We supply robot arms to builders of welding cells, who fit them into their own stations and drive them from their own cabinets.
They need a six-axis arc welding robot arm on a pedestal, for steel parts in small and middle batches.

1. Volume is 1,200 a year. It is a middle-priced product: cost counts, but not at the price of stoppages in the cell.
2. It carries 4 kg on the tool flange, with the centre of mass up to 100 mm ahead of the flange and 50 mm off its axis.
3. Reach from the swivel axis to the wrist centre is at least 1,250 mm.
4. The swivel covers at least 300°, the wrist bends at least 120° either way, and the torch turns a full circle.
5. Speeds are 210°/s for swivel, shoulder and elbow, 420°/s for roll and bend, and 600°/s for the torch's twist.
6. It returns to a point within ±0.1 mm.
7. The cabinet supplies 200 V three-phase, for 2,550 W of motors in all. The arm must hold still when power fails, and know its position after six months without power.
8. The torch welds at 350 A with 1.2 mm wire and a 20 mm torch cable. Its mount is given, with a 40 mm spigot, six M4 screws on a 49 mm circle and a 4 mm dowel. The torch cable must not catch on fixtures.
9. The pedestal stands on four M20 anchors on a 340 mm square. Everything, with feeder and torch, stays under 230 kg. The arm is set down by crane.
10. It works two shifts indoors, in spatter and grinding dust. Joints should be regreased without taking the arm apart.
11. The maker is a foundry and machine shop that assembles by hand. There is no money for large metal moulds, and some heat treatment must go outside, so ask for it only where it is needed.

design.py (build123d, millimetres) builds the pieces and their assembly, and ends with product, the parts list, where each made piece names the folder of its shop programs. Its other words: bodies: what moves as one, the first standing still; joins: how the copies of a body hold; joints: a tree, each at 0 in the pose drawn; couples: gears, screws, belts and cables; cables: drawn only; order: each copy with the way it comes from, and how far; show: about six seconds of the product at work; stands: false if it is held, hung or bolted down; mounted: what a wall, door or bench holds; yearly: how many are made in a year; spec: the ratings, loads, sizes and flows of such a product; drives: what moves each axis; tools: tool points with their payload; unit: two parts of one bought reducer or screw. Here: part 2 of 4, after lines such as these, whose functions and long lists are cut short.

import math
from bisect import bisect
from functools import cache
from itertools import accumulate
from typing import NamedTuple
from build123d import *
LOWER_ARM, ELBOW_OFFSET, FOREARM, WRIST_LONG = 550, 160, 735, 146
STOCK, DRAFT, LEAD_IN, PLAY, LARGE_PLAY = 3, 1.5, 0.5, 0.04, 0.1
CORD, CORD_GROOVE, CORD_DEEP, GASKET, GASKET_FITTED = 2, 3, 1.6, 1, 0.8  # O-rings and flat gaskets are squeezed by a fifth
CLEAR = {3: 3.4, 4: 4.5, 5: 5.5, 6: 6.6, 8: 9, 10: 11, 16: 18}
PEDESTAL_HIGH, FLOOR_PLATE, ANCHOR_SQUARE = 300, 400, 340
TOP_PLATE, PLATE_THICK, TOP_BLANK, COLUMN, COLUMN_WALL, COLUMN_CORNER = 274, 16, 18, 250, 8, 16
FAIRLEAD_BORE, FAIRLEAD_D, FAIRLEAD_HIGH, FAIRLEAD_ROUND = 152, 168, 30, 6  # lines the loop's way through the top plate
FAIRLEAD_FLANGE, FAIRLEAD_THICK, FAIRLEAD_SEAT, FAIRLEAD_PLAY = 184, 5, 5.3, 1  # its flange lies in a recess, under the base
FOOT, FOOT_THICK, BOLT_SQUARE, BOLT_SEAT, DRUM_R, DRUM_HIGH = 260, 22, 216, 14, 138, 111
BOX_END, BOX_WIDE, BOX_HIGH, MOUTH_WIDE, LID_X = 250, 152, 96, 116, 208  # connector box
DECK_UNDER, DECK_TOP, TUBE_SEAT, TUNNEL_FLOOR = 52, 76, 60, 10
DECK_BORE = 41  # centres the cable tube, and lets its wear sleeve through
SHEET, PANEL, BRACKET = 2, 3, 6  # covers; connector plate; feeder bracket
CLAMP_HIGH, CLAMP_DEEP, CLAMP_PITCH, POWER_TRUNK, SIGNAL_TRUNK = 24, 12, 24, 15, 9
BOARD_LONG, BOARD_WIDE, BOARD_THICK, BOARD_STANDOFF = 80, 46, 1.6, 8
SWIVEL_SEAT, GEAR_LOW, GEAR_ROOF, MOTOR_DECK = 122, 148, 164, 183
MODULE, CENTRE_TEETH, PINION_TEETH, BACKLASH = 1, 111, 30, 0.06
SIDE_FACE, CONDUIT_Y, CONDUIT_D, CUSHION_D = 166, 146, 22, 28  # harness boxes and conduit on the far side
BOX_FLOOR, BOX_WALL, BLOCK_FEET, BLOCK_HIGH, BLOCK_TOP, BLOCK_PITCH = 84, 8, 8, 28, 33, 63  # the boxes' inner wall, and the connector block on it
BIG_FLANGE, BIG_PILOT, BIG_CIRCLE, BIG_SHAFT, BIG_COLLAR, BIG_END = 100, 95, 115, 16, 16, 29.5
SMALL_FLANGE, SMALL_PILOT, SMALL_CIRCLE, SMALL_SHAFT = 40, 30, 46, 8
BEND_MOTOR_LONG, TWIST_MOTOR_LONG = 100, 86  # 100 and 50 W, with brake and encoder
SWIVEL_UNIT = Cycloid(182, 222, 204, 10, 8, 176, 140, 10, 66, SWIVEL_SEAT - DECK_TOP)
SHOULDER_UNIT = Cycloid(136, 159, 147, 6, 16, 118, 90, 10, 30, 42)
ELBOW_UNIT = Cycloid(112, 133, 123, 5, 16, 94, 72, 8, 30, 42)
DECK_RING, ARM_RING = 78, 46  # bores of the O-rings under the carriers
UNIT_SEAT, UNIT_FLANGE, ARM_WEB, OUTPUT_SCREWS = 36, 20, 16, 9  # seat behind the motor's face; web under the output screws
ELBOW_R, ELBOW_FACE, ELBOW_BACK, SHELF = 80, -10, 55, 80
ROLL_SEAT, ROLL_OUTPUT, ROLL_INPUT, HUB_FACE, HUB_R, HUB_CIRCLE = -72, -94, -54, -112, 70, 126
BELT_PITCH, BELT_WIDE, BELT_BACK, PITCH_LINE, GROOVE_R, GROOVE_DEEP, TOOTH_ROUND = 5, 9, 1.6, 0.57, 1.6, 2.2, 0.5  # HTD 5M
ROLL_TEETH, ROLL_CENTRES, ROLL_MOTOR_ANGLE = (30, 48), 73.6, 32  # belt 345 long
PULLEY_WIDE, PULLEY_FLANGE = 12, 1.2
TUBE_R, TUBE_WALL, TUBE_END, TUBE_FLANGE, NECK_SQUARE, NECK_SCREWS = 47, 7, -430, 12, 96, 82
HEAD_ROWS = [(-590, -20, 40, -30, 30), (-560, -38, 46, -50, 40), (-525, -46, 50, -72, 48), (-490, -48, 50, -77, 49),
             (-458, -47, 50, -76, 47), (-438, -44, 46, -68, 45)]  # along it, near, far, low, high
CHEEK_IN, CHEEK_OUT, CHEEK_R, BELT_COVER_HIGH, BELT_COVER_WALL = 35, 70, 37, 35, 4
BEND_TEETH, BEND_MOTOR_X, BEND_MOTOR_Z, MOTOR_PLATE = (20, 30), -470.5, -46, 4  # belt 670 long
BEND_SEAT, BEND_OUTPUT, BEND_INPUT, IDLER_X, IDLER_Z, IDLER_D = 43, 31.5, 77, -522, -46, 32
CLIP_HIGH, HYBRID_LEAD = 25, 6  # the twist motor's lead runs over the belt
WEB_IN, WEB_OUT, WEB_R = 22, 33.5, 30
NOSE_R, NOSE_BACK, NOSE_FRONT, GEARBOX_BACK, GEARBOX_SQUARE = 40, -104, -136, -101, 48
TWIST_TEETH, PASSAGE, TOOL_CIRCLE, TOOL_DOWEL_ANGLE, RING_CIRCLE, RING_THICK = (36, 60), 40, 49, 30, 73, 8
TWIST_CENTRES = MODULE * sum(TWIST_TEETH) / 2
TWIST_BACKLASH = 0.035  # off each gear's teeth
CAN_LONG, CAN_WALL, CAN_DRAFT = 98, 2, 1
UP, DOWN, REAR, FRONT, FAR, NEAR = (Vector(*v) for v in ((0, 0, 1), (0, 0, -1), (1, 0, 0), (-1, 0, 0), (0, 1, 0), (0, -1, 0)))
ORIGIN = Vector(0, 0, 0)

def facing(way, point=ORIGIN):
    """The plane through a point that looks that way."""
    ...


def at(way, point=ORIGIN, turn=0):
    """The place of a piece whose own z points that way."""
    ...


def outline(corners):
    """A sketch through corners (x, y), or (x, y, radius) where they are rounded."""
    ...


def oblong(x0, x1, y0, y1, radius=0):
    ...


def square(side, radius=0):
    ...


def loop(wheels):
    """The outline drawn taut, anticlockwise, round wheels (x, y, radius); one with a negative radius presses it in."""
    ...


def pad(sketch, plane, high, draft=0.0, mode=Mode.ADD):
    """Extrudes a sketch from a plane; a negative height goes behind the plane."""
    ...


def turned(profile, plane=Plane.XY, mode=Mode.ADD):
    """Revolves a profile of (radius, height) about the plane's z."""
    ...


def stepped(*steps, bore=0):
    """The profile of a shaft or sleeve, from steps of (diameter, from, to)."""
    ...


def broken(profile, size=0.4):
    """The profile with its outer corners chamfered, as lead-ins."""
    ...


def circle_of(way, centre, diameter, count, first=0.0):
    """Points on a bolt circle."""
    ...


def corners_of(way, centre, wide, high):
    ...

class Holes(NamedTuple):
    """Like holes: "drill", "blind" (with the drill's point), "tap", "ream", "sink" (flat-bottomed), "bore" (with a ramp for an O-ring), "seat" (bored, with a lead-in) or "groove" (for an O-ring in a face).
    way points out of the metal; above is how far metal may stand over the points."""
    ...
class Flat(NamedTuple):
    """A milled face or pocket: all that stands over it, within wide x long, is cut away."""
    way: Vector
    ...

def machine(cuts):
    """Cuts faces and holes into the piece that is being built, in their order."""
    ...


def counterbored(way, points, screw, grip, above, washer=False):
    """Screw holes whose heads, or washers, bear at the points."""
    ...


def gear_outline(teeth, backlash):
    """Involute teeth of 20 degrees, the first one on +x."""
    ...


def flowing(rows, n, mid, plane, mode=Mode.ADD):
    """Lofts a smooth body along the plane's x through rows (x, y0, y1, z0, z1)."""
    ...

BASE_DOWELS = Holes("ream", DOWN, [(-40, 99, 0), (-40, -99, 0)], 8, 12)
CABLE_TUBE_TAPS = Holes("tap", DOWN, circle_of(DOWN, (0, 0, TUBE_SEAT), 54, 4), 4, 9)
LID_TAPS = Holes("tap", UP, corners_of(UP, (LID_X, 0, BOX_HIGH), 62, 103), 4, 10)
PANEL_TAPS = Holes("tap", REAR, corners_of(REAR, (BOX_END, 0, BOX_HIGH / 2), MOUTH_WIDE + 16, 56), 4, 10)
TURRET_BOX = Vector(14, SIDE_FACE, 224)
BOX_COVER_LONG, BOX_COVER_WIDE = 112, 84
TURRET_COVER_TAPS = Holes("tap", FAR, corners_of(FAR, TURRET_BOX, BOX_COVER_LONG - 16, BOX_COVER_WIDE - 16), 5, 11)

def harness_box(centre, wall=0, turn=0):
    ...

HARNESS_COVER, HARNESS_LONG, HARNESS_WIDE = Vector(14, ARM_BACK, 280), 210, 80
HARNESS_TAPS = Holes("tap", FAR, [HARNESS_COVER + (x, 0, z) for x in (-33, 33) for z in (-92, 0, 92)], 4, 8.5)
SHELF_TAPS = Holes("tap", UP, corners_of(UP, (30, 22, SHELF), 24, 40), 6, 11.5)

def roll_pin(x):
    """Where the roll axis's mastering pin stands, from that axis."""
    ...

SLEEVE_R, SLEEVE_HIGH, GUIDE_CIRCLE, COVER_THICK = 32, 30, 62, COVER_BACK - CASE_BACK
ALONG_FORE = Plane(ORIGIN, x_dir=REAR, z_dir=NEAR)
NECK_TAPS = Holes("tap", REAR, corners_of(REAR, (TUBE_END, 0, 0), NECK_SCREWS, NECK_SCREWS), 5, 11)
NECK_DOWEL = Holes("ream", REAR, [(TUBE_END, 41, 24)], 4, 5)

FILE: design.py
BELT_COVER_TAPS = Holes("tap", FAR, [(x, CHEEK_OUT, z) for x, z in ((-460, 37.5), (-447, -14), (-558, -42.5), (-560, 30), (-712, 31.5), (-712, -31.5))], 4, 11)
BEND_UNIT_TAPS = Holes("tap", FAR, circle_of(FAR, (-FOREARM, BEND_SEAT, 0), 55, 8), 3, 9)
PLATE_TAPS = Holes("tap", FAR, [(BEND_MOTOR_X - 32, CHEEK_OUT, BEND_MOTOR_Z + z) for z in (-11, 11)], 4, 10)
IDLER_TAP = Holes("tap", FAR, [(IDLER_X, CHEEK_OUT, IDLER_Z)], 6, 18)
CLIP_TAPS = Holes("tap", FAR, [Vector(-552, CHEEK_OUT, 12), Vector(-684, CHEEK_OUT, 0)], 4, 9)
BEND_PIN = Vector(-26, 0, 20)  # the mastering pin, from the bend axis
BEND_BUFFER = Holes("tap", NEAR, [(53 - FOREARM, CHEEK_IN + 1, 0)], 5, 8)


def cheek_outline(inset=0.0):
    return loop([(x, z, r - inset) for x, z, r in ((-FOREARM, 0, CHEEK_R), (-598, -96, -60), (-517, -43, 29), (-454, -58, 14), (-454, 30, 14), (-505, 5, 40), (-600, 235, -200))])


@cache
def head_skin():
    with BuildPart() as skin:
        flowing([(x, low, high, -far, -near) for x, near, far, low, high in HEAD_ROWS], 3.2, 0, ALONG_FORE)
        pad(cheek_outline(-1.5), Plane.XZ, -CHEEK_OUT - STOCK, DRAFT)
        pad(square(NECK_SQUARE, 11), facing(REAR, (TUBE_END - TUBE_FLANGE - 4, 0, 0)), TUBE_FLANGE + 4 + STOCK)
    return skin.part


@cache
def head_rooms():
    with BuildPart() as rooms:
        scoop = outline([(-470, -64), (-506, -14, 60), (-556, 40), (-830, 40), (-830, -64)])
        extrude(Pos(-43, 0, -100) * scoop, 190, dir=Vector(0.5, 0, 1).normalized())  # the mouth leans forward below
        flowing([(-565, -36, 30, -44, 30), (-522, -62, 40, -44, 39), (-507, -47, 41, -44, 40), (-491, -20, 41, -44, 40), (-455, -20, 38, -42, 38), (-422, -21, 30, -30, 30)], 2.8, 0, ALONG_FORE)
        split(bisect_by=facing(NEAR, (0, CHEEK_IN, 0)))
        pad(oblong(BEND_MOTOR_X - 22, BEND_MOTOR_X + 23, BEND_MOTOR_Z - 21, BEND_MOTOR_Z + 21, 6), facing(NEAR, (0, CHEEK_OUT + 8, 0)), BEND_MOTOR_LONG - 8)  # the bend motor's room
        turned([(0, 0), (20.5, 0), (20.5, BEND_MOTOR_LONG + 1.5, 6), (0, BEND_MOTOR_LONG + 1.5)], facing(NEAR, (BEND_MOTOR_X, CHEEK_OUT, BEND_MOTOR_Z)))
        pad(oblong(BEND_MOTOR_X - 19, BEND_MOTOR_X + 16, BEND_MOTOR_Z, 0, 5), facing(NEAR, (0, -8, 0)), 21)  # window to its socket
    return rooms.part


HEAD_CUTS = [
    Flat(FAR, (-600, CHEEK_OUT, 0), 520, 320), Holes("sink", FAR, [(-FOREARM, BEND_SEAT, 0)], 63, 0, CHEEK_OUT - BEND_SEAT), Holes("seat", FAR, [(-FOREARM, BEND_SEAT, 0)], 48, 10),
    Flat(FAR, (-618, BEND_SEAT, 0), 104, 46, CHEEK_OUT - BEND_SEAT),
    PLATE_TAPS, IDLER_TAP, CLIP_TAPS, BELT_COVER_TAPS, Flat(FAR, (-474, CHEEK_IN - 3, 6), 44, 14, CHEEK_OUT - CHEEK_IN + 3, 6.5),  # way of the twist motor's lead
    Flat(REAR, (TUBE_END, 0, 0), 260, 260), Holes("seat", REAR, [(TUBE_END, 0, 0)], 76, 4), NECK_TAPS, NECK_DOWEL,
    Holes("sink", NEAR, BEND_BUFFER.points, 20, 0, 2), BEND_BUFFER, Holes("ream", NEAR, [BEND_PIN + (-FOREARM, CHEEK_IN, 0)], 4, 6)]


def make_forearm_head():
    with BuildPart() as head:
        add(head_skin())
        add(head_rooms(), mode=Mode.SUBTRACT)
        machine([*HEAD_CUTS, BEND_UNIT_TAPS])
    return head.part


@cache
def belt_cover_skin():
    with BuildPart() as skin:
        pad(cheek_outline(), facing(NEAR, (0, CHEEK_OUT - 2, 0)), -BELT_COVER_HIGH - 2, 3)
        fillet(skin.edges().group_by(Axis.Y)[-1], 10)
    return skin.part


@cache
def belt_cover_rooms():
    with BuildPart() as rooms:
        pad(cheek_outline(BELT_COVER_WALL), facing(NEAR, (0, CHEEK_OUT - 4, 0)), BELT_COVER_WALL - BELT_COVER_HIGH - 4, 3)
        fillet(rooms.edges().group_by(Axis.Y)[-1], 6)
        for point in BELT_COVER_TAPS.points:
            turned([(0, -5), (4.6, -5), (5.4, BELT_COVER_HIGH), (0, BELT_COVER_HIGH)], facing(FAR, point), Mode.SUBTRACT)
    return rooms.part


BELT_COVER_GRIP = 26
BELT_RELIEF = Flat(NEAR, Vector(BELT_COVER_TAPS.points[-1]) + (0, 20, 13.75), 24, 20, 20, 5.5)  # on the boss that the belt runs past
BELT_COVER_CUTS = [Flat(NEAR, (-600, CHEEK_OUT, 0), 520, 320), BELT_RELIEF, Holes("sink", FAR, [Vector(p) + FAR * BELT_COVER_GRIP for p in BELT_COVER_TAPS.points], 8, 0, 10),
                   Holes("drill", NEAR, BELT_COVER_TAPS.points, CLEAR[4], BELT_COVER_GRIP + 1)]


def make_belt_cover():
    with BuildPart() as cover:
        add(belt_cover_skin())
        add(belt_cover_rooms(), mode=Mode.SUBTRACT)
        machine(BELT_COVER_CUTS)
    return cover.part


# ---------------------------------------------------------------- wrist body
GEARBOX = Vector(GEARBOX_BACK, 0, -TWIST_CENTRES)
WRIST_SCREWS = circle_of(NEAR, (0, BEND_OUTPUT - 5, 0), 29, 6)
WRIST_COVER_TAPS = Holes("tap", NEAR, [(x, WEB_IN, z) for x, z in ((23, 0), (-34, 22), (-50, -15), (-78, 22))], 3, 7)
GEARHEAD_TAPS = Holes("tap", REAR, circle_of(REAR, GEARBOX, 50, 2, 45), 3, 9)
WRIST_PIN = Holes("ream", NEAR, [BEND_PIN + FAR * WEB_IN], 4, 12)
SWIVEL_PEG = Holes("ream", NEAR, [(-38, WEB_IN, 0)], 4, 6)  # keeps the cable swivel's body from turning
GREASE_HATCH = Vector(-119, -NOSE_R, 0)
HATCH_TAPS = Holes("tap", NEAR, corners_of(NEAR, GREASE_HATCH, 14, 44), 3, 6)
RING_TAPS = Holes("tap", FRONT, circle_of(FRONT, (NOSE_FRONT, 0, 0), RING_CIRCLE, 6), 3, 8)


@cache
def wrist_skin():
    sole = facing(REAR, (NOSE_FRONT - STOCK, 0, 0))
    with BuildPart() as skin:
        pad(loop([(0, 0, WEB_R), (-170, 0, WEB_R + 3)]), facing(NEAR, (0, 40, 0)), 26)
        pad(outline([(NOSE_FRONT - STOCK, WEB_IN - 4.5), (32, WEB_IN - 1.5), (32, WEB_OUT + 1.5), (NOSE_FRONT - STOCK, WEB_OUT + 4.5)]), Plane.XY.offset(-40), 80, mode=Mode.INTERSECT)
        turned([(0, 0), (NOSE_R + 0.5, 0), (NOSE_R - 0.5, NOSE_BACK - NOSE_FRONT + STOCK, 3), (0, NOSE_BACK - NOSE_FRONT + STOCK)], sole)
        pad(oblong(-NOSE_R - STOCK, 0, -28, 28, 3), sole, 32, 1)  # seat of the grease hatch
        pad(Pos(0, -TWIST_CENTRES) * square(GEARBOX_SQUARE + 3, 14), sole, GEARBOX_BACK - NOSE_FRONT + 2 * STOCK, 1)
    return skin.part


WRIST_CUTS = [
    Flat(FAR, (-22, WEB_OUT, 0), 156, 110, 8), Holes("seat", FAR, [(0, WEB_OUT, 0)], 40, WEB_OUT - BEND_OUTPUT), Holes("drill", FAR, [(0, BEND_OUTPUT, 0)], 16, 14),
    Flat(FRONT, (NOSE_FRONT, 0, -16), 250, 280), Holes("seat", FRONT, [(NOSE_FRONT, 0, 0)], 66, 10), Holes("sink", FRONT, [(-111.5, 0, 0)], 63.5, 0, 14.5),
    Holes("seat", FRONT, [(-111.5, 0, 0)], 52, 4), Holes("sink", FRONT, [(GEARBOX_BACK + 1, 0, 0)], 46, 0, 7.5), RING_TAPS,
    Holes("ream", FRONT, circle_of(FRONT, (NOSE_FRONT, 0, 0), RING_CIRCLE, 1, TOOL_DOWEL_ANGLE), 3, 6),  # a mastering gauge spans from here to the tool flange's dowel
    Flat(NEAR, (GEARBOX_BACK + 72, WEB_IN, 0), 144, 96, 50), Flat(NEAR, (GEARBOX_BACK + 72, WEB_IN + 3, -62), 144, 80, 53),
    Flat(NEAR, (0, WEB_IN + 8.5, -20), HYBRID_LEAD + 1, 40, 8.5, 3.3),  # channel of the twist motor's lead
    *counterbored(NEAR, WRIST_SCREWS, 4, 6, 5), WRIST_COVER_TAPS, WRIST_PIN, SWIVEL_PEG,
    Flat(NEAR, GREASE_HATCH, 70, 90, 4), Holes("sink", NEAR, [GREASE_HATCH + REAR * 2], 10, 9), HATCH_TAPS,
    Holes("bore", REAR, [GEARBOX], 40, 23.5), Holes("sink", REAR, [GEARBOX], 24, 31)]
WRIST_JIG = [GEARHEAD_TAPS, Holes("tap", NEAR, [(-122, -25.5, -38), (-107, -25.2, -57)], 4, 3)]  # the last two for a spatter shield


def make_wrist_body():
    with BuildPart() as body:
        add(wrist_skin())
        machine(WRIST_CUTS + WRIST_JIG)
    return body.part


def make_motor_cover():
    """The moulded can over the twist motor; its mouth is at z = 0."""
    with BuildPart() as can:
        add(motor_cover_moulding())
        machine(CAN_HOLES)
    return can.part


def motor_cover_room():
    with BuildPart() as room:
        pad(square(GEARBOX_SQUARE - 2 * CAN_WALL, 7), Plane.XY, CAN_LONG - CAN_WALL, CAN_DRAFT)
        fillet(room.edges().group_by(Axis.Z)[-1], 2)
    return room.part


def motor_cover_moulding(hollow=True):
    with BuildPart() as can:
        pad(square(GEARBOX_SQUARE, 7 + CAN_WALL), Plane.XY, CAN_LONG, CAN_DRAFT)
        fillet(can.edges().group_by(Axis.Z)[-1], 2 + CAN_WALL)
        if hollow:
            add(motor_cover_room(), mode=Mode.SUBTRACT)
    return can.part


CAN_SCREWS = [Holes("drill", way, [way * (GEARBOX_SQUARE / 2) + UP * 4.5], CLEAR[3], 3) for way in (FRONT, NEAR)]
CAN_HOLES = [*CAN_SCREWS, Holes("drill", REAR, [(GEARBOX_SQUARE / 2, 10, CAN_LONG - 13)], 10, 4)]  # the last for the motor's plug

# ---------------------------------------------------------------- turned pieces: profiles about z, and what is drilled after
TUBE_RING, TUBE_TRACK, TUBE_TOP = TUBE_SEAT + 8, GEAR_ROOF - 4, MOTOR_DECK + 10  # it stands above the tub's floor, so that dirt stays out of the base
TUBE_PILOT_R, TUBE_GROOVE_R = (DECK_BORE - LARGE_PLAY) / 2, DECK_BORE / 2 - CORD_DEEP
CABLE_TUBE = [(17.5, TUBE_SEAT - 5), (32, TUBE_SEAT - 5), (33, TUBE_SEAT - 4), (33, TUBE_SEAT), (TUBE_PILOT_R, TUBE_SEAT), (TUBE_PILOT_R, TUBE_RING - 1.35), (TUBE_GROOVE_R, TUBE_RING - 1.35),
              (TUBE_GROOVE_R, TUBE_RING + 1.35), (TUBE_PILOT_R, TUBE_RING + 1.35), (TUBE_PILOT_R, DECK_TOP - 1), (19.95, DECK_TOP),
              (19.95, TUBE_TRACK), (19.56, TUBE_TRACK), (19.56, TUBE_TOP - 1), (18.8, TUBE_TOP), (17.5, TUBE_TOP), (16.5, TUBE_TOP - 1), (16.5, TUBE_SEAT - 4)]
GUARD_D, GUARD_WALL, GUARD_ENDS = 14, 1.5, (BEND_OUTPUT + 2, BEND_INPUT + PULLEY_WIDE + 1)  # a tube that keeps the twist motor's lead off the bend's fast input
CABLE_TUBE_HOLES = [Holes("drill", UP, CABLE_TUBE_TAPS.points, CLEAR[4], 5)]
GUIDE_TUBE = broken(stepped((72, -5, 0), (49.9, 0, 88), bore=44), 1)
GUIDE_TUBE_HOLES = [Holes("drill", UP, circle_of(UP, ORIGIN, GUIDE_CIRCLE, 4), CLEAR[4], 5)]
FAIRLEAD = [(FAIRLEAD_BORE / 2, -FAIRLEAD_HIGH / 2, FAIRLEAD_ROUND),
            *broken(stepped((FAIRLEAD_D, -FAIRLEAD_HIGH / 2, -FAIRLEAD_THICK / 2), (FAIRLEAD_FLANGE, -FAIRLEAD_THICK / 2, FAIRLEAD_THICK / 2),
                            (FAIRLEAD_D, FAIRLEAD_THICK / 2, FAIRLEAD_HIGH / 2)), 1)[1:-1],
            (FAIRLEAD_BORE / 2, FAIRLEAD_HIGH / 2, FAIRLEAD_ROUND)]
CENTRING_RING = broken(stepped((76 - PLAY, -3.9, 3.9), bore=68))
ROLL_HUB = broken([(44, 91), (50, 91), (50, 101), (HUB_R, 101), (HUB_R, -HUB_FACE), (45 - PLAY / 2, -HUB_FACE), (45 - PLAY / 2, 115), (27, 115), (27, -ROLL_OUTPUT), (44, -ROLL_OUTPUT)], 0.8)
HUB_SCREWS = circle_of(UP, (0, 0, 106), 70, 8)
HUB_TAPS = Holes("tap", UP, circle_of(UP, (0, 0, -HUB_FACE), HUB_CIRCLE, 8, 22.5), 5, 13)
ROLL_HUB_HOLES = [*counterbored(UP, HUB_SCREWS, 5, 12, 9), HUB_TAPS, Holes("ream", UP, [facing(FRONT).to_local_coords(roll_pin(HUB_FACE)[0])], 4, 12)]
HUB_STOPS = [Holes("ream", way, [way * HUB_R + UP * 106.5], 6, 12) for way in (NEAR.rotate(Axis.Z, 15), NEAR.rotate(Axis.Z, -15))]
SPINDLE_STEPS = [(45, 105, 113), (48.07, 113, 126), (50.01, 126, 134), (55, 134, 135), (58, 135, WRIST_LONG)]
SPINDLE = broken(stepped(*SPINDLE_STEPS, bore=PASSAGE), 0.3)
TOOL_TAPS = Holes("tap", UP, circle_of(UP, (0, 0, WRIST_LONG), TOOL_CIRCLE, 6), 4, 7)  # the tool flange
TOOL_DOWEL = Holes("ream", UP, circle_of(UP, (0, 0, WRIST_LONG), TOOL_CIRCLE, 1, TOOL_DOWEL_ANGLE), 4, 5)
RING_FACE = 0.1 - NOSE_FRONT  # clear of the body, so that the screws clamp the bearing; liquid sealant fills the gap
BEARING_RING = broken([(30, 134), (33 - PLAY / 2, 134), (33 - PLAY / 2, RING_FACE), (NOSE_R, RING_FACE), (NOSE_R, 144), (33, 144), (33, 140), (30, 140)])
BEARING_RING_HOLES = [Holes("drill", UP, circle_of(UP, (0, 0, 144), RING_CIRCLE, 6) + circle_of(UP, (0, 0, 144), RING_CIRCLE, 1, TOOL_DOWEL_ANGLE), CLEAR[3], RING_THICK)]


def tip_d(teeth):
    return MODULE * (teeth + 2)


CENTRE_GEAR = [(32, 0.5), (32.5, 0), (tip_d(CENTRE_TEETH) / 2, 0), (tip_d(CENTRE_TEETH) / 2, 12), (34, 12), (34, 7), (21.5, 7), (21.5, 2), (32, 2)]
CENTRE_GEAR_HOLES = Holes("drill", UP, circle_of(UP, (0, 0, 7), 54, 6), CLEAR[4], 5)
PINION_END = MOTOR_DECK - GEAR_LOW
SWIVEL_PINION = broken(stepped((tip_d(PINION_TEETH), BIG_COLLAR, PINION_END), bore=BIG_SHAFT))

KEY, KEY_LONG, KEYWAY_TO = 5, 12, 10.3  # DIN 6885
SMALL_KEY, SMALL_KEY_SEAT, SMALL_KEYWAY_TO, TWIST_PINION_END = 3, 2.2, 5.4, 131
TWIST_MESH = 113, 122  # the teeth of both gears; they meet once the gearhead's pilot is centred
TWIST_PINION = broken(stepped((tip_d(TWIST_TEETH[0]), *TWIST_MESH), (20, TWIST_MESH[1], TWIST_PINION_END), bore=SMALL_SHAFT))
TWIST_PINION_TAP = Holes("tap", REAR, [(10, 0, 127)], 4, 8.5)
TWIST_GEAR = broken(stepped((tip_d(TWIST_TEETH[1]), *TWIST_MESH), (55, TWIST_MESH[1], 126), bore=48))


def lathe_piece(profile, holes=(), teeth=0, backlash=BACKLASH):
    with BuildPart() as piece:
        turned(profile)
        if teeth:
            pad(gear_outline(teeth, backlash), Plane.XY.offset(profile[0][1] - 2), 30, mode=Mode.INTERSECT)
        machine(holes)
    return piece.part


def make_cable_tube():
    return lathe_piece(CABLE_TUBE, CABLE_TUBE_HOLES)


def make_guide_tube():
    return lathe_piece(GUIDE_TUBE, GUIDE_TUBE_HOLES)


def make_fairlead():
    """It keeps the trunks off the edges of the top plate and of the tunnel's floor, and goes in either way up."""
    return lathe_piece(FAIRLEAD)


def make_lead_guard():
    return lathe_piece(stepped((GUARD_D, *GUARD_ENDS), bore=GUARD_D - 2 * GUARD_WALL))


def make_centring_ring():
    return lathe_piece(CENTRING_RING)


def make_roll_hub():
    return lathe_piece(ROLL_HUB, ROLL_HUB_HOLES + HUB_STOPS)


def make_spindle():
    return lathe_piece(SPINDLE, [TOOL_TAPS, TOOL_DOWEL])


def make_bearing_ring():
    return lathe_piece(BEARING_RING, BEARING_RING_HOLES)


def make_centre_gear():
    return lathe_piece(CENTRE_GEAR, [CENTRE_GEAR_HOLES], CENTRE_TEETH)


def keyway(end, key=KEY, to=KEYWAY_TO):
    pad(oblong(0, to, -key / 2, key / 2), Plane.XY, end, mode=Mode.SUBTRACT)


def make_swivel_pinion():
    with BuildPart() as pinion:
        add(lathe_piece(SWIVEL_PINION, teeth=PINION_TEETH))
        keyway(PINION_END)
    return pinion.part


def make_twist_pinion():
    with BuildPart() as pinion:
        add(lathe_piece(TWIST_PINION, [TWIST_PINION_TAP], TWIST_TEETH[0], TWIST_BACKLASH))
        keyway(TWIST_PINION_END, SMALL_KEY, SMALL_KEYWAY_TO)
    return pinion.part


def make_twist_gear():
    return lathe_piece(TWIST_GEAR, teeth=TWIST_TEETH[1], backlash=TWIST_BACKLASH)


def pulley_r(teeth):
    return round(teeth * BELT_PITCH / (2 * math.pi) - PITCH_LINE, 2)


def groove_side(teeth):
    """One side of a pulley's groove on +x: its root, where its arc turns into the tooth's rounded tip, and where that runs into the rim."""
    r = pulley_r(teeth)
    middle, inner = r - GROOVE_DEEP + GROOVE_R, r - TOOTH_ROUND
    way = REAR.rotate(Axis.Z, math.degrees(math.acos((middle ** 2 + inner ** 2 - (GROOVE_R + TOOTH_ROUND) ** 2) / (2 * middle * inner))))
    return REAR * (r - GROOVE_DEEP), REAR * middle + (way * inner - REAR * middle).normalized() * GROOVE_R, way * r


class Pulley(NamedTuple):
    """An HTD 5M pulley with one flange; the two of a belt face opposite ways."""
    teeth: int
    bore: float
    holes: list

    def profile(self):
        d = 2 * pulley_r(self.teeth)
        return broken(stepped((d + 5, 0, PULLEY_FLANGE), (d, PULLEY_FLANGE, PULLEY_WIDE), bore=self.bore), 0.3)

    def build(self):
        root, flank, tip = groove_side(self.teeth)
        with BuildSketch() as groove:
            with BuildLine():
                RadiusArc(root, flank, GROOVE_R)
                RadiusArc(flank, tip, -TOOTH_ROUND)
                Polyline(tip, tip + REAR, (tip.X + 1, 0))
                mirror(about=Plane.XZ)
            make_face()
        with BuildPart() as pulley:
            turned(self.profile())
            with BuildSketch(Plane.XY.offset(PULLEY_FLANGE)):
                with PolarLocations(0, self.teeth):
                    add(groove.sketch)
            extrude(amount=PULLEY_WIDE, mode=Mode.SUBTRACT)
            machine(self.holes)
        return pulley.part


def set_screw_pulley(teeth, bore):
    start = [(bore / 2 + 8, 0, PULLEY_WIDE / 2)]
    return Pulley(teeth, bore, [Holes("sink", REAR, start, 3.1, 0, pulley_r(teeth) - start[0][0]), Holes("tap", REAR, start, 3, 9.5)])


ROLL_PULLEY_CIRCLE = 63
ROLL_MOTOR_PULLEY, BEND_MOTOR_PULLEY = (set_screw_pulley(teeth[0], SMALL_SHAFT) for teeth in (ROLL_TEETH, BEND_TEETH))
ROLL_PULLEY = Pulley(ROLL_TEETH[1], 56, [Holes("drill", UP, circle_of(UP, (0, 0, PULLEY_WIDE), ROLL_PULLEY_CIRCLE, 4), CLEAR[3], PULLEY_WIDE)])
BEND_PULLEY = set_screw_pulley(BEND_TEETH[1], 20)


def make_roll_motor_pulley():
    return ROLL_MOTOR_PULLEY.build()


def make_roll_pulley():
    return ROLL_PULLEY.build()


def make_bend_motor_pulley():
    return BEND_MOTOR_PULLEY.build()


def make_bend_pulley():
    return BEND_PULLEY.build()


# ---------------------------------------------------------------- torch: z runs from the tool flange to the arc
SENSOR_LONG, NECK_START, NECK_END, NECK_D, NECK_BORE, NOZZLE_START = 32, 76, 145, 14, 7, 151
TORCH_HOLDER = [(3.5, 13), (7.3, 13), (8, 13.7), (8, 29), (7.2, 29), (7.2, SENSOR_LONG), (13.5, SENSOR_LONG), (14, 32.5), (14, 75), (13, NECK_START), (7, NECK_START), (7, 57.5),
                (6.5, 57.5), (6.5, 55), (3.5, 55)]
HOLDER_FLATS = [Flat(way, way * 12 + UP * 44, 60, 12, 3, 5.5) for way in (NEAR, FAR)]
TORCH_NECK = [(NECK_BORE / 2, 55), (6.3, 55), (6.3, 58.3), (NECK_D / 2, 59), (NECK_D / 2, 73), (6.2, 73), (6.2, NECK_START), (NECK_D / 2, NECK_START), (NECK_D / 2, NECK_END),
              (5.2, NECK_END), (5.2, 148), (6, 148), (6, 171.3), (5.3, 172), (4, 172), (4, 160), (NECK_BORE / 2, 160)]  # its end faces carry the current
INSULATOR = [(6, NECK_END), (10, NECK_END), (10.5, NECK_END + 0.5), (10.5, NOZZLE_START), (8.2, NOZZLE_START), (8.2, 154), (9, 154), (9, 175.3), (8.3, 176), (6, 176)]
TIP_BODY = [(2.5, 162), (3.4, 162), (4, 162.6), (4, 170), (3.3, 170), (3.3, 172), (5.25, 172), (5.25, 178), (4.4, 178), (4.4, 193.7), (4.1, 194), (3, 194), (3, 185), (2.5, 185)]
GAS_HOLES = [Holes("drill", way, [way * 4.4 + UP * 180], 1.5, 3) for way in (REAR, FRONT, FAR, NEAR)]
TIP_FLATS = [Flat(way, way * 4.5 + UP * 174.5, 30, 8, 1, 3.3) for way in (NEAR, FAR)]  # for a spanner of 9
CONTACT_TIP = [(0.7, 187), (2.6, 187), (3, 187.4), (3, 194), (4, 194), (4, 208), (2.5, 215), (0.7, 215)]  # M6, for wire of 1.2
NOZZLE = [(9, NOZZLE_START), (10.5, NOZZLE_START), (10.5, 198), (8, 213), (7, 213), (8.5, 198), (8.5, 178), (9, 178)]
HOOD = [(20, SENSOR_LONG), (24.5, 37), (24.5, 40), (17, 80), (NECK_D / 2 - 0.2, 80), (NECK_D / 2 - 0.2, NECK_START), (13.8, NECK_START), (13.8, 62), (17.5, SENSOR_LONG)]


def make_torch_holder():
    return lathe_piece(TORCH_HOLDER, HOLDER_FLATS)


def make_torch_neck():
    return lathe_piece(TORCH_NECK)


def make_insulator():
    return lathe_piece(INSULATOR)


def make_tip_body():
    return lathe_piece(TIP_BODY, TIP_FLATS + GAS_HOLES)


def make_contact_tip():
    return lathe_piece(CONTACT_TIP)


def make_nozzle():
    return lathe_piece(NOZZLE)


def make_hood():
    return lathe_piece(HOOD)


# ---------------------------------------------------------------- sheet pieces: flats in their own x and y
def pierced(sketch, *holes):
    """A flat with holes, each given as (diameter, points)."""
    with BuildSketch() as flat:
        add(sketch)
        for d, points in holes:
            with Locations([tuple(p)[:2] for p in points]):
                Circle(d / 2, mode=Mode.SUBTRACT)
    return flat.sketch


def seen_from(taps, centre):
    """The clearance holes for these taps, in a flat that lies on them."""
    return CLEAR[taps.d], [facing(taps.way, centre).to_local_coords(Vector(p)) for p in taps.points]


def sheet_piece(flat, thick, holes=()):
    with BuildPart() as piece:
        pad(flat, Plane.XY, thick)
        machine(holes)
    return piece.part


PANEL_CENTRE, LID_CENTRE = Vector(BOX_END, 0, BOX_HIGH / 2), Vector(LID_X, 0, BOX_HIGH)


class Shell(NamedTuple):
    """An MS3102 flange connector, and its place on the connector plate."""
    flange: float
    screws: float
    screw: int
    barrel: float
    rear: float
    centre: tuple

    def taps(self):
        return Holes("tap", UP, corners_of(UP, self.centre, self.screws, self.screws), self.screw, PANEL + 2)


POWER_SHELL = Shell(57.2, 44.5, 4, 50.8, 48, (-32, -10, PANEL))  # shell 32
SIGNAL_SHELL = Shell(44.5, 34.9, 3, 38.1, 35, (38, -13, PANEL))  # shell 24
SOCKET_DEEP, EARTH_POINT = 18, (38, 24, PANEL)
EARTH_TAP = Holes("tap", UP, [EARTH_POINT], 5, PANEL + 2)
BOARD_HOLES = corners_of(UP, ORIGIN, BOARD_WIDE - 8, BOARD_LONG - 8)
HOLDER_HOLES = [(-2, 23.25), (-14, -23.25)]  # for the cell holder, Keystone 2460
TOP_PLATE_HOLES = [Holes("tap", UP, corners_of(UP, (0, 0, PLATE_THICK), BOLT_SQUARE, BOLT_SQUARE), 16, PLATE_THICK + 4),
                   Holes("ream", UP, [(x, y, PLATE_THICK) for x, y, _ in BASE_DOWELS.points], 8, 10)]
TOP_PLATE_TOOLING = [Holes(kind, UP, corners_of(UP, (0, 0, TOP_BLANK), 150, 150), d, depth) for kind, d, depth in (("blind", 12, 8), ("drill", 6.6, TOP_BLANK))]  # for the mill's fixture screws
FAIRLEAD_RECESS = Holes("seat", UP, [(0, 0, PLATE_THICK)], FAIRLEAD_FLANGE + FAIRLEAD_PLAY, FAIRLEAD_SEAT)
MOTOR_PLATE_TAPS = Holes("tap", DOWN, circle_of(UP, ORIGIN, SMALL_CIRCLE, 2, 135), 4, MOTOR_PLATE + 2)
FEEDER_SCREWS = corners_of(UP, (124, 18, 0), 64, 40)
HAT_WIDE, HAT_HIGH, HAT_BEND = 36, CUSHION_D + SHEET, 2  # outside sizes and inside radius
COVER_STUD = Holes("drill", UP, [Vector(0, 0, SHEET)], 5, SHEET)  # studs for the clamps of welding cable and gas hose
HAT_STUDS = COVER_STUD._replace(points=[Vector(0, y, HAT_HIGH) for y in (-80, 80)])


def panel_outline():
    return pierced(oblong(3 - BOX_WIDE / 2, BOX_WIDE / 2 - 3, -44, 44, 5), seen_from(PANEL_TAPS, PANEL_CENTRE))


def floor_plate_flat():
    return pierced(square(FLOOR_PLATE, 20), (22, corners_of(UP, ORIGIN, ANCHOR_SQUARE, ANCHOR_SQUARE)), (60, [ORIGIN]))


def top_plate_flat():
    return pierced(square(TOP_PLATE, 12), (FAIRLEAD_D + 2 * FAIRLEAD_PLAY, [ORIGIN]))


def connector_plate_flat():
    return pierced(panel_outline(), *((shell.rear + 1, [shell.centre]) for shell in (POWER_SHELL, SIGNAL_SHELL)))


def panel_gasket_flat():
    return panel_outline() - oblong(-MOUTH_WIDE / 2, MOUTH_WIDE / 2, -38, 32, 3)


def battery_lid_flat():
    return pierced(oblong(-39, 39, -58, 58, 5), seen_from(LID_TAPS, LID_CENTRE))


def lid_gasket_flat():
    return battery_lid_flat() - oblong(-25, 25, -44, 44, 3)


LID_HOLES = Holes("drill", UP, [p + UP * SHEET for p in BOARD_HOLES], 4.2, SHEET)


def box_cover_flat():
    return pierced(oblong(-BOX_COVER_LONG / 2, BOX_COVER_LONG / 2, -BOX_COVER_WIDE / 2, BOX_COVER_WIDE / 2, 10), seen_from(TURRET_COVER_TAPS, TURRET_BOX))


def cover_gasket_flat():
    return box_cover_flat() - harness_box(ORIGIN, 15)


def motor_plate_flat():
    with BuildSketch() as flat:
        add(pierced(outline([(-41, -21, 4), (21, -21, 4), (21, 21, 10), (-41, 21, 4)]), (SMALL_PILOT + 0.2, [ORIGIN])))
        with Locations([tuple(p)[:2] for p in seen_from(PLATE_TAPS, (BEND_MOTOR_X, CHEEK_OUT, BEND_MOTOR_Z))[1]]):
            SlotCenterToCenter(4, CLEAR[4], mode=Mode.SUBTRACT)  # the belt is tensioned along these
    return flat.sketch


def feeder_bracket_flat():
    return pierced(oblong(4, 172, -14, 52, 8), seen_from(SHELF_TAPS, (0, 0, SHELF)), (CLEAR[6], FEEDER_SCREWS))


def wrist_cover_flat():
    return pierced(outline([(-86, -21, 4), (29, -21, 18), (29, 29, 28), (-86, 29, 4)]), *(seen_from(holes, (0, WEB_IN, 0)) for holes in (WRIST_COVER_TAPS, WRIST_PIN, SWIVEL_PEG)))


def grease_hatch_flat():
    return pierced(oblong(-11.5, 11.5, -26.5, 26.5, 3), seen_from(HATCH_TAPS, GREASE_HATCH))


def zero_mark_flat():
    return outline([(-5, -6), (5, -6), (5, 6), (-5, 6), (-5, 1.5), (0, 0), (-5, -1.5)])


def make_floor_plate():
    return sheet_piece(floor_plate_flat(), PLATE_THICK)


def make_top_plate():
    return sheet_piece(top_plate_flat(), PLATE_THICK, [*TOP_PLATE_TOOLING, FAIRLEAD_RECESS, *TOP_PLATE_HOLES])


def make_column():
    return sheet_piece(square(COLUMN, COLUMN_CORNER) - square(COLUMN - 2 * COLUMN_WALL, COLUMN_CORNER - COLUMN_WALL), PEDESTAL_HIGH - 2 * PLATE_THICK)


def make_connector_plate():
    return sheet_piece(connector_plate_flat(), PANEL, [POWER_SHELL.taps(), SIGNAL_SHELL.taps(), EARTH_TAP])


def make_panel_gasket():
    return sheet_piece(panel_gasket_flat(), GASKET)


def make_battery_lid():
    return sheet_piece(battery_lid_flat(), SHEET, [LID_HOLES])


def make_lid_gasket():
    return sheet_piece(lid_gasket_flat(), GASKET)


def make_battery_board():
    return sheet_piece(pierced(oblong(-BOARD_WIDE / 2, BOARD_WIDE / 2, -BOARD_LONG / 2, BOARD_LONG / 2), (3.2, BOARD_HOLES), (2.64, HOLDER_HOLES)), BOARD_THICK)


@cache
def make_box_cover():
    return sheet_piece(box_cover_flat(), SHEET, [COVER_STUD])


@cache
def make_cover_gasket():
    return sheet_piece(cover_gasket_flat(), GASKET)


def make_motor_plate():
    return sheet_piece(motor_plate_flat(), MOTOR_PLATE, [MOTOR_PLATE_TAPS])


def make_feeder_bracket():
    return sheet_piece(feeder_bracket_flat(), BRACKET)


def make_wrist_cover():
    return sheet_piece(wrist_cover_flat(), SHEET)


def make_grease_hatch():
    return sheet_piece(grease_hatch_flat(), SHEET)


def make_hatch_gasket():
    return sheet_piece(grease_hatch_flat(), GASKET)


@cache
def make_zero_mark():
    return sheet_piece(zero_mark_flat(), 1)


def make_harness_cover():
    """A hat section that holds the conduit to the lower arm and shuts the arm's windows."""
    edge, side, out = HARNESS_WIDE / 2, HAT_WIDE / 2, HAT_BEND + SHEET
    half = [(side - SHEET, HAT_HIGH - SHEET, HAT_BEND), (side - SHEET, 0, out), (edge, 0), (edge, SHEET), (side, SHEET, HAT_BEND), (side, HAT_HIGH, out)]
    with BuildPart() as cover:
        pad(outline(half + [(-x, *rest) for x, *rest in half[::-1]]), facing(NEAR, (0, HARNESS_LONG / 2, 0)), HARNESS_LONG)
        machine([Holes("drill", DOWN, seen_from(HARNESS_TAPS, HARNESS_COVER)[1], CLEAR[4], SHEET), HAT_STUDS])
    return cover.part


# ---------------------------------------------------------------- bought units
SHOULDER_MOTOR_LONG, SHORT_MOTOR_LONG, MOTOR_EAR, SMALL_EAR = 96, 82, 10, 5


def screw_head(plane, d=5.5):
    """The head of a screw that belongs to a bought unit."""
    turned([(0, -1), (d / 2, -1), (d / 2, d / 2, 0.6), (0, d / 2)], plane)
    with BuildSketch() as socket:
        RegularPolygon(d / 4, 6)
    pad(socket.sketch, plane.offset(d / 2), -d / 4, mode=Mode.SUBTRACT)


def big_motor(long, cap, cap_screws, outlet):
    """A servo's case with stator, brake and encoder: the flange's face at z = 0, the shaft toward +z."""
    with BuildPart() as case:
        pad(square(BIG_FLANGE, 10), Plane.XY, -MOTOR_EAR)
        with BuildSketch(Plane.XY.offset(-MOTOR_EAR)) as frame:
            Rectangle(BIG_FLANGE - 2, BIG_FLANGE - 2)
            with PolarLocations(66, 4, 45):
                Circle(17, mode=Mode.SUBTRACT)
            fillet(frame.vertices(), 3)
        extrude(amount=MOTOR_EAR - long)
        chamfer(case.edges().group_by(Axis.Z)[0], 1.5)
        turned([(0, -long), *((r, -long - z, *rest) for r, z, *rest in cap)])
        turned(grooved(BIG_PILOT - PLAY, 0, 6))
        pad(outlet[0], Plane.XY.offset(-long), -outlet[1])  # outlet of the encoder's cap
        for z in (-MOTOR_EAR - 12, 16 - long):  # seams of the end shields
            pad(square(BIG_FLANGE + 2) - square(BIG_FLANGE - 3.2), Plane.XY.offset(z), 0.8, mode=Mode.SUBTRACT)
        for z in (-52, -74):  # plugs: power with brake, and encoder
            pad(oblong(6, 30, z - 8, z + 8, 3), Plane.XZ, -62)
        for point in circle_of(DOWN, (0, 0, -long - cap_screws[1]), cap_screws[0], 4, 45) + circle_of(DOWN, (0, 0, -long), 102, 4, 28):  # heads of cap screws and tie bolts
            screw_head(facing(DOWN, point))
        turned(stepped((12.1, -80, -62), (49, -62, -10), (20.1, -10, 7)), mode=Mode.SUBTRACT)
        machine([Holes("drill", UP, circle_of(UP, ORIGIN, BIG_CIRCLE, 4, 45), CLEAR[8], MOTOR_EAR)])
    return case.part


def grooved(d, start, end):
    """The profile of a pilot with a groove for an O-ring of 2."""
    middle = (start + end) / 2
    return stepped((d, start, middle - 1.35), (d - 3.2, middle - 1.35, middle + 1.35), (d, middle + 1.35, end))


def make_shoulder_motor():
    return big_motor(SHOULDER_MOTOR_LONG, [(38, 0), (38, 7, 2), (30, 7, 2), (29, 30, 4), (0, 30)], (67, 7), (oblong(-11, 11, 20, 37, 3), 27))


@cache
def make_short_motor():
    return big_motor(SHORT_MOTOR_LONG, [(47, 0), (47, 6), (45, 6), (44, 20, 4), (0, 20)], (73, 18.5), (oblong(-24, -10, -55, -20, 3), 12))


@cache
def make_big_rotor():
    with BuildPart() as rotor:
        turned(broken(stepped((12, -79, -61.9), (48, -61.9, -10.1), (20, -10.1, BIG_COLLAR), (BIG_SHAFT - 0.02, BIG_COLLAR, BIG_END))))
        pad(oblong(5, 10, -KEY / 2, KEY / 2), Plane.XY.offset(BIG_COLLAR + 1), KEY_LONG, mode=Mode.SUBTRACT)
        machine([SHAFT_TAP])
    return rotor.part


SHAFT_TAP = Holes("tap", UP, [(0, 0, BIG_END)], 6, 16)


@cache
def make_key(side=KEY, seat=5, start=BIG_COLLAR + 1, long=KEY_LONG):
    with BuildPart() as key:
        pad(oblong(seat, seat + side, -side / 2, side / 2), Plane.XY.offset(start), long)
    return key.part


def motor_socket(long):
    """The face of a small motor's socket for power, brake and encoder."""
    return facing(REAR, (SMALL_FLANGE / 2, -10, 9 - long))


def keyed(d):
    with BuildSketch() as face:
        Circle(d / 2)
        add(oblong(-d, d / 2 - 1, -d, d), mode=Mode.INTERSECT)
    return face.sketch


def make_small_motor(long):
    with BuildPart() as case:
        pad(square(SMALL_FLANGE, 5), Plane.XY, -SMALL_EAR)
        pad(pierced(square(SMALL_FLANGE), (15, circle_of(UP, ORIGIN, 53, 4, 45))), Plane.XY.offset(-SMALL_EAR), SMALL_EAR + 18 - long)
        turned([(0, 18 - long), (18, 18 - long), (18, -long, 3), (0, -long)])
        pad(oblong(-5, 8, -5.5, 5.5, 2), motor_socket(long), -12)
        pad(keyed(8), motor_socket(long), -6, mode=Mode.SUBTRACT)
        turned(broken(stepped((SMALL_PILOT - PLAY, -1, 2.5))))
        turned(stepped((5.1, -68, -42), (19, -42, -7), (SMALL_SHAFT + 0.1, -7, 3)), mode=Mode.SUBTRACT)
        machine([Holes("drill", UP, circle_of(UP, ORIGIN, SMALL_CIRCLE, 2, 45), 4.3, SMALL_EAR)])
    return case.part


def make_twist_plug():
    """An angled plug; the lead comes into its side at -x."""
    with BuildPart() as plug:
        pad(keyed(8), Plane.XY.offset(-6), 9)
        pad(oblong(-5, 4.5, -17, 5, 2), Plane.XY.offset(3), 8)
    return plug.part


def shaft_flat(d, start, long):
    pad(oblong(d / 2 - 0.5, d, -d, d), Plane.XY.offset(start), long, mode=Mode.SUBTRACT)


@cache
def make_small_rotor(shaft=25):
    with BuildPart() as rotor:
        turned(broken(stepped((5, -67, -41.9), (18, -41.9, -7.1), (SMALL_SHAFT - 0.02, -7.1, shaft))))
        shaft_flat(SMALL_SHAFT, 4, shaft)
    return rotor.part


def flange_holes(unit):
    return Holes("drill", UP, circle_of(UP, (0, 0, UNIT_FLANGE), unit.circle, unit.screws, 180 / unit.screws), CLEAR[unit.screw], UNIT_FLANGE)


def carrier_taps(unit):
    return Holes("tap", UP, circle_of(UP, (0, 0, unit.reach), unit.output_circle, OUTPUT_SCREWS), unit.output_screw, 18)


def make_cycloid_case(unit):
    """The pin ring with the outer races; z = 0 is the seat of its flange."""
    with BuildPart() as case:
        turned(grooved(unit.pilot - PLAY, -17, 0))
        turned(broken(stepped((unit.flange, 0, UNIT_FLANGE), (unit.pilot - 2, UNIT_FLANGE, 32))))
        turned(stepped((unit.output + 0.1, -18, 0), (unit.output + 4.1, 0, 16), (unit.output + 0.1, 16, 33)), mode=Mode.SUBTRACT)
        machine([flange_holes(unit)])
    return case.part


def make_cycloid_carrier(unit):
    """The carrier with its crankshafts, planets and discs."""
    profile = stepped((unit.output - PLAY, -15, 0.03), (unit.output + 4, 0.03, 15.97), (unit.output - PLAY, 15.97, unit.reach), bore=unit.bore)
    return lathe_piece(broken(profile), [carrier_taps(unit), Holes("sink", UP, [(0, 0, unit.reach)], unit.bore + 8, 10)])


CENTRE_TUBE_TAPS = Holes("tap", UP, circle_of(UP, (0, 0, 2), 54, 6), 4, 10)


def make_centre_tube():
    """The swivel reducer's hollow input; its collars bear on the carrier."""
    top = SWIVEL_SEAT + 15 - GEAR_LOW
    return lathe_piece(stepped((72, -66, -62.05), (SWIVEL_UNIT.bore - 0.1, -62.05, top + 0.05), (72, top + 0.05, -4), (64 - PLAY, -4, 2), bore=43), [CENTRE_TUBE_TAPS])


INPUT_GEAR_END = 62


@cache
def make_input_gear():
    with BuildPart() as gear:
        turned(broken([(BIG_SHAFT / 2, BIG_COLLAR), (14.5, BIG_COLLAR), (14.5, 36), (9, 36), (9, INPUT_GEAR_END), (3.3, INPUT_GEAR_END), (3.3, BIG_END + 0.5), (BIG_SHAFT / 2, BIG_END + 0.5)]))
        keyway(BIG_END + 0.5)
    return gear.part


# The roll reducer's z runs forward from the elbow; the bend reducer's runs to the far side; the gearhead's runs toward the tool.
ROLL_OUTPUT_TAPS = Holes("tap", UP, circle_of(UP, (0, 0, -ROLL_OUTPUT), 70, 8), 5, 9)
ROLL_INPUT_TAPS = Holes("tap", DOWN, circle_of(UP, (0, 0, -ROLL_INPUT), ROLL_PULLEY_CIRCLE, 4), 3, 9)
BEND_OUTPUT_TAPS = Holes("tap", DOWN, circle_of(UP, (0, 0, BEND_OUTPUT), 29, 6), 4, 8)
GEARHEAD_FACE, GEARHEAD_FLANGE, GEARHEAD_PILOT, ROLL_FLANGE, BEND_FLANGE = 89, 4, (100, 112), 13, 29
GEARHEAD_MOTOR_TAPS = Holes("tap", DOWN, circle_of(UP, (0, 0, GEARHEAD_FACE), SMALL_CIRCLE, 2, 45), 4, 8)
CAN_TAPS = [Holes("tap", way, [way * 22 + UP * (GEARHEAD_FACE + 3.5)], 3, 5) for way in (FRONT, FAR)]
GENERATOR_HUB, GENERATOR_HUB_ENDS, GENERATOR_END = 20, (92, 98), 102
GENERATOR_TAP = Holes("tap", REAR, [(GENERATOR_HUB / 2, 0, sum(GENERATOR_HUB_ENDS) / 2)], 3, 6.5)


def make_roll_spline():
    """Grease comes in through the flange, and leaves behind the teeth."""
    ports = [Holes("drill", FRONT, [(-56.5, 0, 79)], 3, 11), Holes("drill", NEAR, [(0, -46.5, -ROLL_SEAT - 3)], 4, 6)]
    return lathe_piece([(39, 57), *grooved(93 - PLAY, 57, -ROLL_SEAT)[1:-1], (56.5, -ROLL_SEAT), (56.5, ROLL_FLANGE - ROLL_SEAT), (47, ROLL_FLANGE - ROLL_SEAT), (47, 89), (44.05, 89),
                        (44.05, 83), (46.05, 83), (46.05, 75), (41, 75), (41, 61), (39, 61)], [Holes("drill", DOWN, circle_of(UP, (0, 0, -ROLL_SEAT), 103, 8, 22.5), CLEAR[4], ROLL_FLANGE), *ports])


def make_roll_flexspline():
    return lathe_piece([(39, 62), (40.5, 62), (40.5, 75.03), (46, 75.03), (46, 82.97), (44 - PLAY / 2, 82.97), (44 - PLAY / 2, -ROLL_OUTPUT), (26.5, -ROLL_OUTPUT), (26.5, 80),
                        (33, 80), (33, 75), (39, 75)], [ROLL_OUTPUT_TAPS])


def make_roll_generator():
    return lathe_piece(stepped((56 - PLAY, 50, -ROLL_INPUT), (70, -ROLL_INPUT, 62), (77.8, 62, 70), (58, 70, 79.95), bore=52), [ROLL_INPUT_TAPS])


BEND_BACK = BEND_SEAT + BEND_FLANGE


def make_bend_spline():
    return lathe_piece([(20.05, 36), (24 - PLAY / 2, 36), (24 - PLAY / 2, BEND_SEAT), (31, BEND_SEAT), (31, BEND_BACK), (11.05, BEND_BACK), (11.05, BEND_BACK - 3), (21, BEND_BACK - 3),
                        (21, 44), (22.05, 44), (22.05, 38), (20.05, 38)], [Holes("drill", DOWN, circle_of(UP, (0, 0, BEND_SEAT), 55, 8), CLEAR[3], BEND_FLANGE)])


def make_bend_flexspline():
    bore = (GUARD_D - 0.1) / 2
    return lathe_piece([(bore, BEND_OUTPUT), (20 - PLAY / 2, BEND_OUTPUT), (20 - PLAY / 2, 38.03), (22, 38.03), (22, 43.97), (20.5, 43.97), (20.5, BEND_BACK - 4), (19.5, BEND_BACK - 4),
                        (19.5, 44), (bore, 44)], [BEND_OUTPUT_TAPS])


def make_bend_generator():
    with BuildPart() as generator:
        turned(stepped((22, 44.05, BEND_BACK - 10), (38.8, BEND_BACK - 10, BEND_BACK - 3.05), (22, BEND_BACK - 3.05, BEND_INPUT), (BEND_PULLEY.bore - 0.02, BEND_INPUT, BEND_INPUT + 10), bore=GUARD_D + 2))
        shaft_flat(BEND_PULLEY.bore, BEND_INPUT + 2, 10)
    return generator.part

def make_gearhead_case():
    seat = -GEARBOX_BACK
    with BuildPart() as case:
        pad(square(GEARBOX_SQUARE - 2 * CAN_WALL - 0.3, 7), Plane.XY.offset(GEARHEAD_FACE), seat - GEARHEAD_FLANGE - GEARHEAD_FACE)
        pad(square(GEARBOX_SQUARE - 2, 12), Plane.XY.offset(seat), -GEARHEAD_FLANGE)
        turned(grooved(40 - PLAY, *GEARHEAD_PILOT))
        turned(stepped((SMALL_PILOT, GEARHEAD_FACE, 109), (12.1, 109, 113)), mode=Mode.SUBTRACT)
        machine([*counterbored(DOWN, circle_of(UP, (0, 0, seat - GEARHEAD_FLANGE), 50, 2, 135), 3, GEARHEAD_FLANGE, 9), GEARHEAD_MOTOR_TAPS, *CAN_TAPS])
    return case.part


def make_twist_key():
    return make_key(SMALL_KEY, SMALL_KEY_SEAT, 115, 14)


def make_gearhead_output():
    with BuildPart() as output:
        turned([(13.5, 94), (14.95, 94), (14.95, 108.95), (6, 108.95), (6, 113), (SMALL_SHAFT / 2 - 0.01, 113), (SMALL_SHAFT / 2 - 0.01, 130), (0, 130), (0, 104), (13.5, 104)])
        add(make_twist_key(), mode=Mode.SUBTRACT)
    return output.part


def make_gearhead_generator():
    """It slides on flush with the end of the motor's shaft; the set screw in its hub bears on the shaft's flat."""
    with BuildPart() as generator:
        turned(broken(stepped((GENERATOR_HUB, *GENERATOR_HUB_ENDS), (26.8, GENERATOR_HUB_ENDS[1], GENERATOR_END), bore=SMALL_SHAFT)))
        machine([GENERATOR_TAP])
    return generator.part


def make_belt(teeth, far_wheel, idler=()):
    """The belt's back, from the motor's pulley at the origin."""
    wheels = [(0, 0, pulley_r(teeth[0])), *idler, (*far_wheel, pulley_r(teeth[1]))]
    return sheet_piece(loop([(x, y, r + BELT_BACK) for x, y, r in wheels]) - loop(wheels), BELT_WIDE)


IDLER_HIGH = 20


def make_idler_stud():
    return lathe_piece(stepped((14, 0, 7.5), (12, 7.5, 18.5), (14, 18.5, IDLER_HIGH), bore=CLEAR[6]))


@cache
def make_ring(bore, outside, start, end):
    return lathe_piece(stepped((outside, start, end), bore=bore))


def make_crossed_ring(inner):
    """A ring of the crossed-roller bearing; the rollers are left with the inner one."""
    ridge = [(28.5, 134), (28.5, 132), (30.5, 130), (28.5, 128), (28.5, 126)]
    return lathe_piece([(25, 126), (25, 134), *ridge] if inner else [(33, 126), (33, 134), *((r + 0.05, z) for r, z in ridge)])


def make_lip_seal(shaft, outside, wide, dust_lip=False):
    """Its open side, toward +z, faces the grease."""
    r, rim = shaft / 2, outside / 2
    heel = [(r + 0.7, 1.2), (r - 0.05, 0.4), (r - 0.05, 0)] if dust_lip else [(r + 1, 0)]
    return lathe_piece([*heel, (rim + 0.05, 0), (rim + 0.05, wide), (rim - 1, wide), (rim - 1, 1.2), (r + 1.8, 1.2), (r + 1, wide - 0.5), (r - 0.1, wide - 1)])


O_RINGS = {"Deck": DECK_RING, "Arm": ARM_RING, **{name: seat - 4 for name, seat in (  # their bores
    ("Motor", BIG_PILOT), ("Swivel", SWIVEL_UNIT.pilot), ("Shoulder", SHOULDER_UNIT.pilot), ("Elbow", ELBOW_UNIT.pilot), ("Roll", 93), ("Tube", DECK_BORE), ("Small", 40))}}


@cache
def make_o_ring(name):
    with BuildPart() as ring:
        Torus((O_RINGS[name] + CORD) / 2, CORD / 2)
    return ring.part


@cache
def make_buffer(d=24, high=16, stud=8, sunk=0):
    return lathe_piece([(0, -1.4 * stud), (stud / 2, -1.4 * stud), (stud / 2, 0), (d / 2, 0), (d / 2, high, 2), (0, high)], [Holes("sink", UP, [(0, 0, high)], d / 2, sunk)] if sunk else [])


@cache
def make_nipple():
    with BuildPart() as nipple:
        turned([(0, -6), (3, -6), (3, 4), (2, 5), (2, 6), (3.2, 7.5, 1.5), (1.5, 10), (0, 10)])
        with BuildSketch():
            RegularPolygon(4, 6, major_radius=False)
        extrude(amount=3.5)
    return nipple.part


@cache
def make_eye_bolt():
    with BuildPart() as eye:
        turned([(0, -17), (5, -17), (5, 0), (12.5, 0), (12.5, 3), (7, 9), (0, 9)])
        with Locations(at(NEAR, (0, 0, 23))):
            Torus(17.5, 5)
    return eye.part


def make_socket(shell):
    mouth = shell.barrel - 5
    with BuildPart() as socket:
        pad(pierced(square(shell.flange, 3), seen_from(shell.taps(), shell.centre)), Plane.XY, 3)
        turned(stepped((shell.rear, -SOCKET_DEEP, 1), (shell.barrel, 1, 23)))
        turned(stepped((mouth, 6, 23)), mode=Mode.SUBTRACT)
        pad(oblong(-1.5, 1.5, mouth / 2 - 1.5, mouth / 2 + 0.5), Plane.XY.offset(6), 12)  # key
    return socket.part


@cache
def make_earth_lug():
    with BuildPart() as lug:
        pad(pierced(loop([(0, 0, 5), (0, 10, 3)]), (5.3, [ORIGIN])), Plane.XY, 1)
        turned(stepped((6, 10, 18), bore=4), facing(FAR, (0, 0, 3.1)))
    return lug.part


@cache
def make_stud():
    return lathe_piece(stepped((5, 0, 35)))


@cache
def make_nut():
    with BuildPart() as nut:
        with BuildSketch():
            RegularPolygon(4, 6, major_radius=False)
            Circle(2.5, mode=Mode.SUBTRACT)
        extrude(amount=4.7)
    return nut.part


@cache
def make_cable_clamp():
    """A twin clamp; its screw squeezes the slit shut on both cables, which run along y."""
    with BuildPart() as clamp:
        body = oblong(-20, 23, 0, CLAMP_HIGH, 2)
        pad(pierced(body, (POWER_TRUNK, [(CLAMP_PITCH / 2, CLAMP_HIGH / 2)]), (SIGNAL_TRUNK, [(-CLAMP_PITCH / 2, CLAMP_HIGH / 2)])), facing(NEAR, (0, CLAMP_DEEP / 2, 0)), CLAMP_DEEP)
        with Locations((CLAMP_PITCH / 2, 0, CLAMP_HIGH / 2)):
            Box(2 * CLAMP_PITCH, CLAMP_DEEP, 1, mode=Mode.SUBTRACT)  # leaves a hinge behind the thinner cable
        machine([Holes("drill", DOWN, [ORIGIN], CLEAR[5], CLAMP_HIGH)])
    return clamp.part


@cache
def make_lead_clip():
    with BuildPart() as clip:
        turned(stepped((4, -8, 0), (10, 0, CLIP_HIGH + 5)))
        machine([Holes("drill", REAR, [(5, 0, CLIP_HIGH)], HYBRID_LEAD, 10)])
    return clip.part


BLOCK_SOCKETS = 18  # apart


@cache
def make_connector_block():
    """The box's own leads are crimped into its back; the conduit's power and signal plugs go into two unlike sockets, which face the cover."""
    feet = circle_of(UP, ORIGIN, BLOCK_PITCH, 2)
    with BuildPart() as block:
        pad(oblong(-36, 36, -24, 24, 10), Plane.XY.offset(BLOCK_FEET), BLOCK_HIGH - BLOCK_FEET)
        for point in feet:
            turned(stepped((8, 0, BLOCK_FEET)), facing(UP, point))
        for y, long in ((BLOCK_SOCKETS / 2, 48), (-BLOCK_SOCKETS / 2, 40)):
            pad(outline([(-long / 2, y - 7, 2), (long / 2, y - 7, 2), (long / 2 - 3, y + 7, 2), (3 - long / 2, y + 7, 2)]), Plane.XY.offset(BLOCK_HIGH), BLOCK_TOP - BLOCK_HIGH)
        machine([Holes("drill", DOWN, feet, CLEAR[4], BLOCK_HIGH)])
    return block.part


@cache
def make_grommet():
    return lathe_piece(stepped((CONDUIT_D + 6.4, -13, 0), (CONDUIT_D + 12, 0, 5), bore=CONDUIT_D))


# The leads that leave the two boxes: diameter, and x and z in the grommet
TRUNKS = {"power": (POWER_TRUNK, 10, -11), "signal": (SIGNAL_TRUNK, -14, -11), "swivel power": (8, -16, 7), "swivel encoder": (6, -8, 17), "shoulder power": (8, -3, 9), "shoulder encoder": (6, 7, 9)}
LEADS = {"elbow power": (7, 10, -6), "elbow encoder": (5, 11, 5), "roll": (HYBRID_LEAD, 1, 1), "feeder": (6, 1, 12), "bend": (HYBRID_LEAD, 0, -12), "twist": (HYBRID_LEAD, -10, -6), "sensor": (4, -10, 6)}


def make_lead_grommet(seat, leads):
    """It shuts a box's inner wall, and grips each lead that passes."""
    return lathe_piece(stepped((seat.d + 0.6, -BOX_WALL, 0), (seat.d + 4, 0, 2)), [Holes("drill", UP, [(x, -z, 2)], d, BOX_WALL + 2) for d, x, z in leads.values()])


def make_cover_band():
    with BuildPart() as band:
        pad(square(GEARBOX_SQUARE + 1.2, 9.6), Plane.XY.offset(8), 4)
        add(motor_cover_moulding(hollow=False), mode=Mode.SUBTRACT)
        pad(oblong(-21, -14, 7.5, 12.5, 1), facing(FRONT, (-GEARBOX_SQUARE / 2, 28, 20)), 4)
    return band.part


FEEDER_FOOT, FEEDER_CAP, BOOT = SHELF + BRACKET, Vector(112, -18, 141), [(104, -34, 176), (14, -34, 230), (-6, -34, 196)]
FEEDER_TAPS = Holes("tap", DOWN, [p + UP * FEEDER_FOOT for p in FEEDER_SCREWS], 6, 12)
FEEDER_INLETS = [Vector(112, 14, 198), Vector(112, 38, 198)]  # socket of the welding cable, and gas coupling
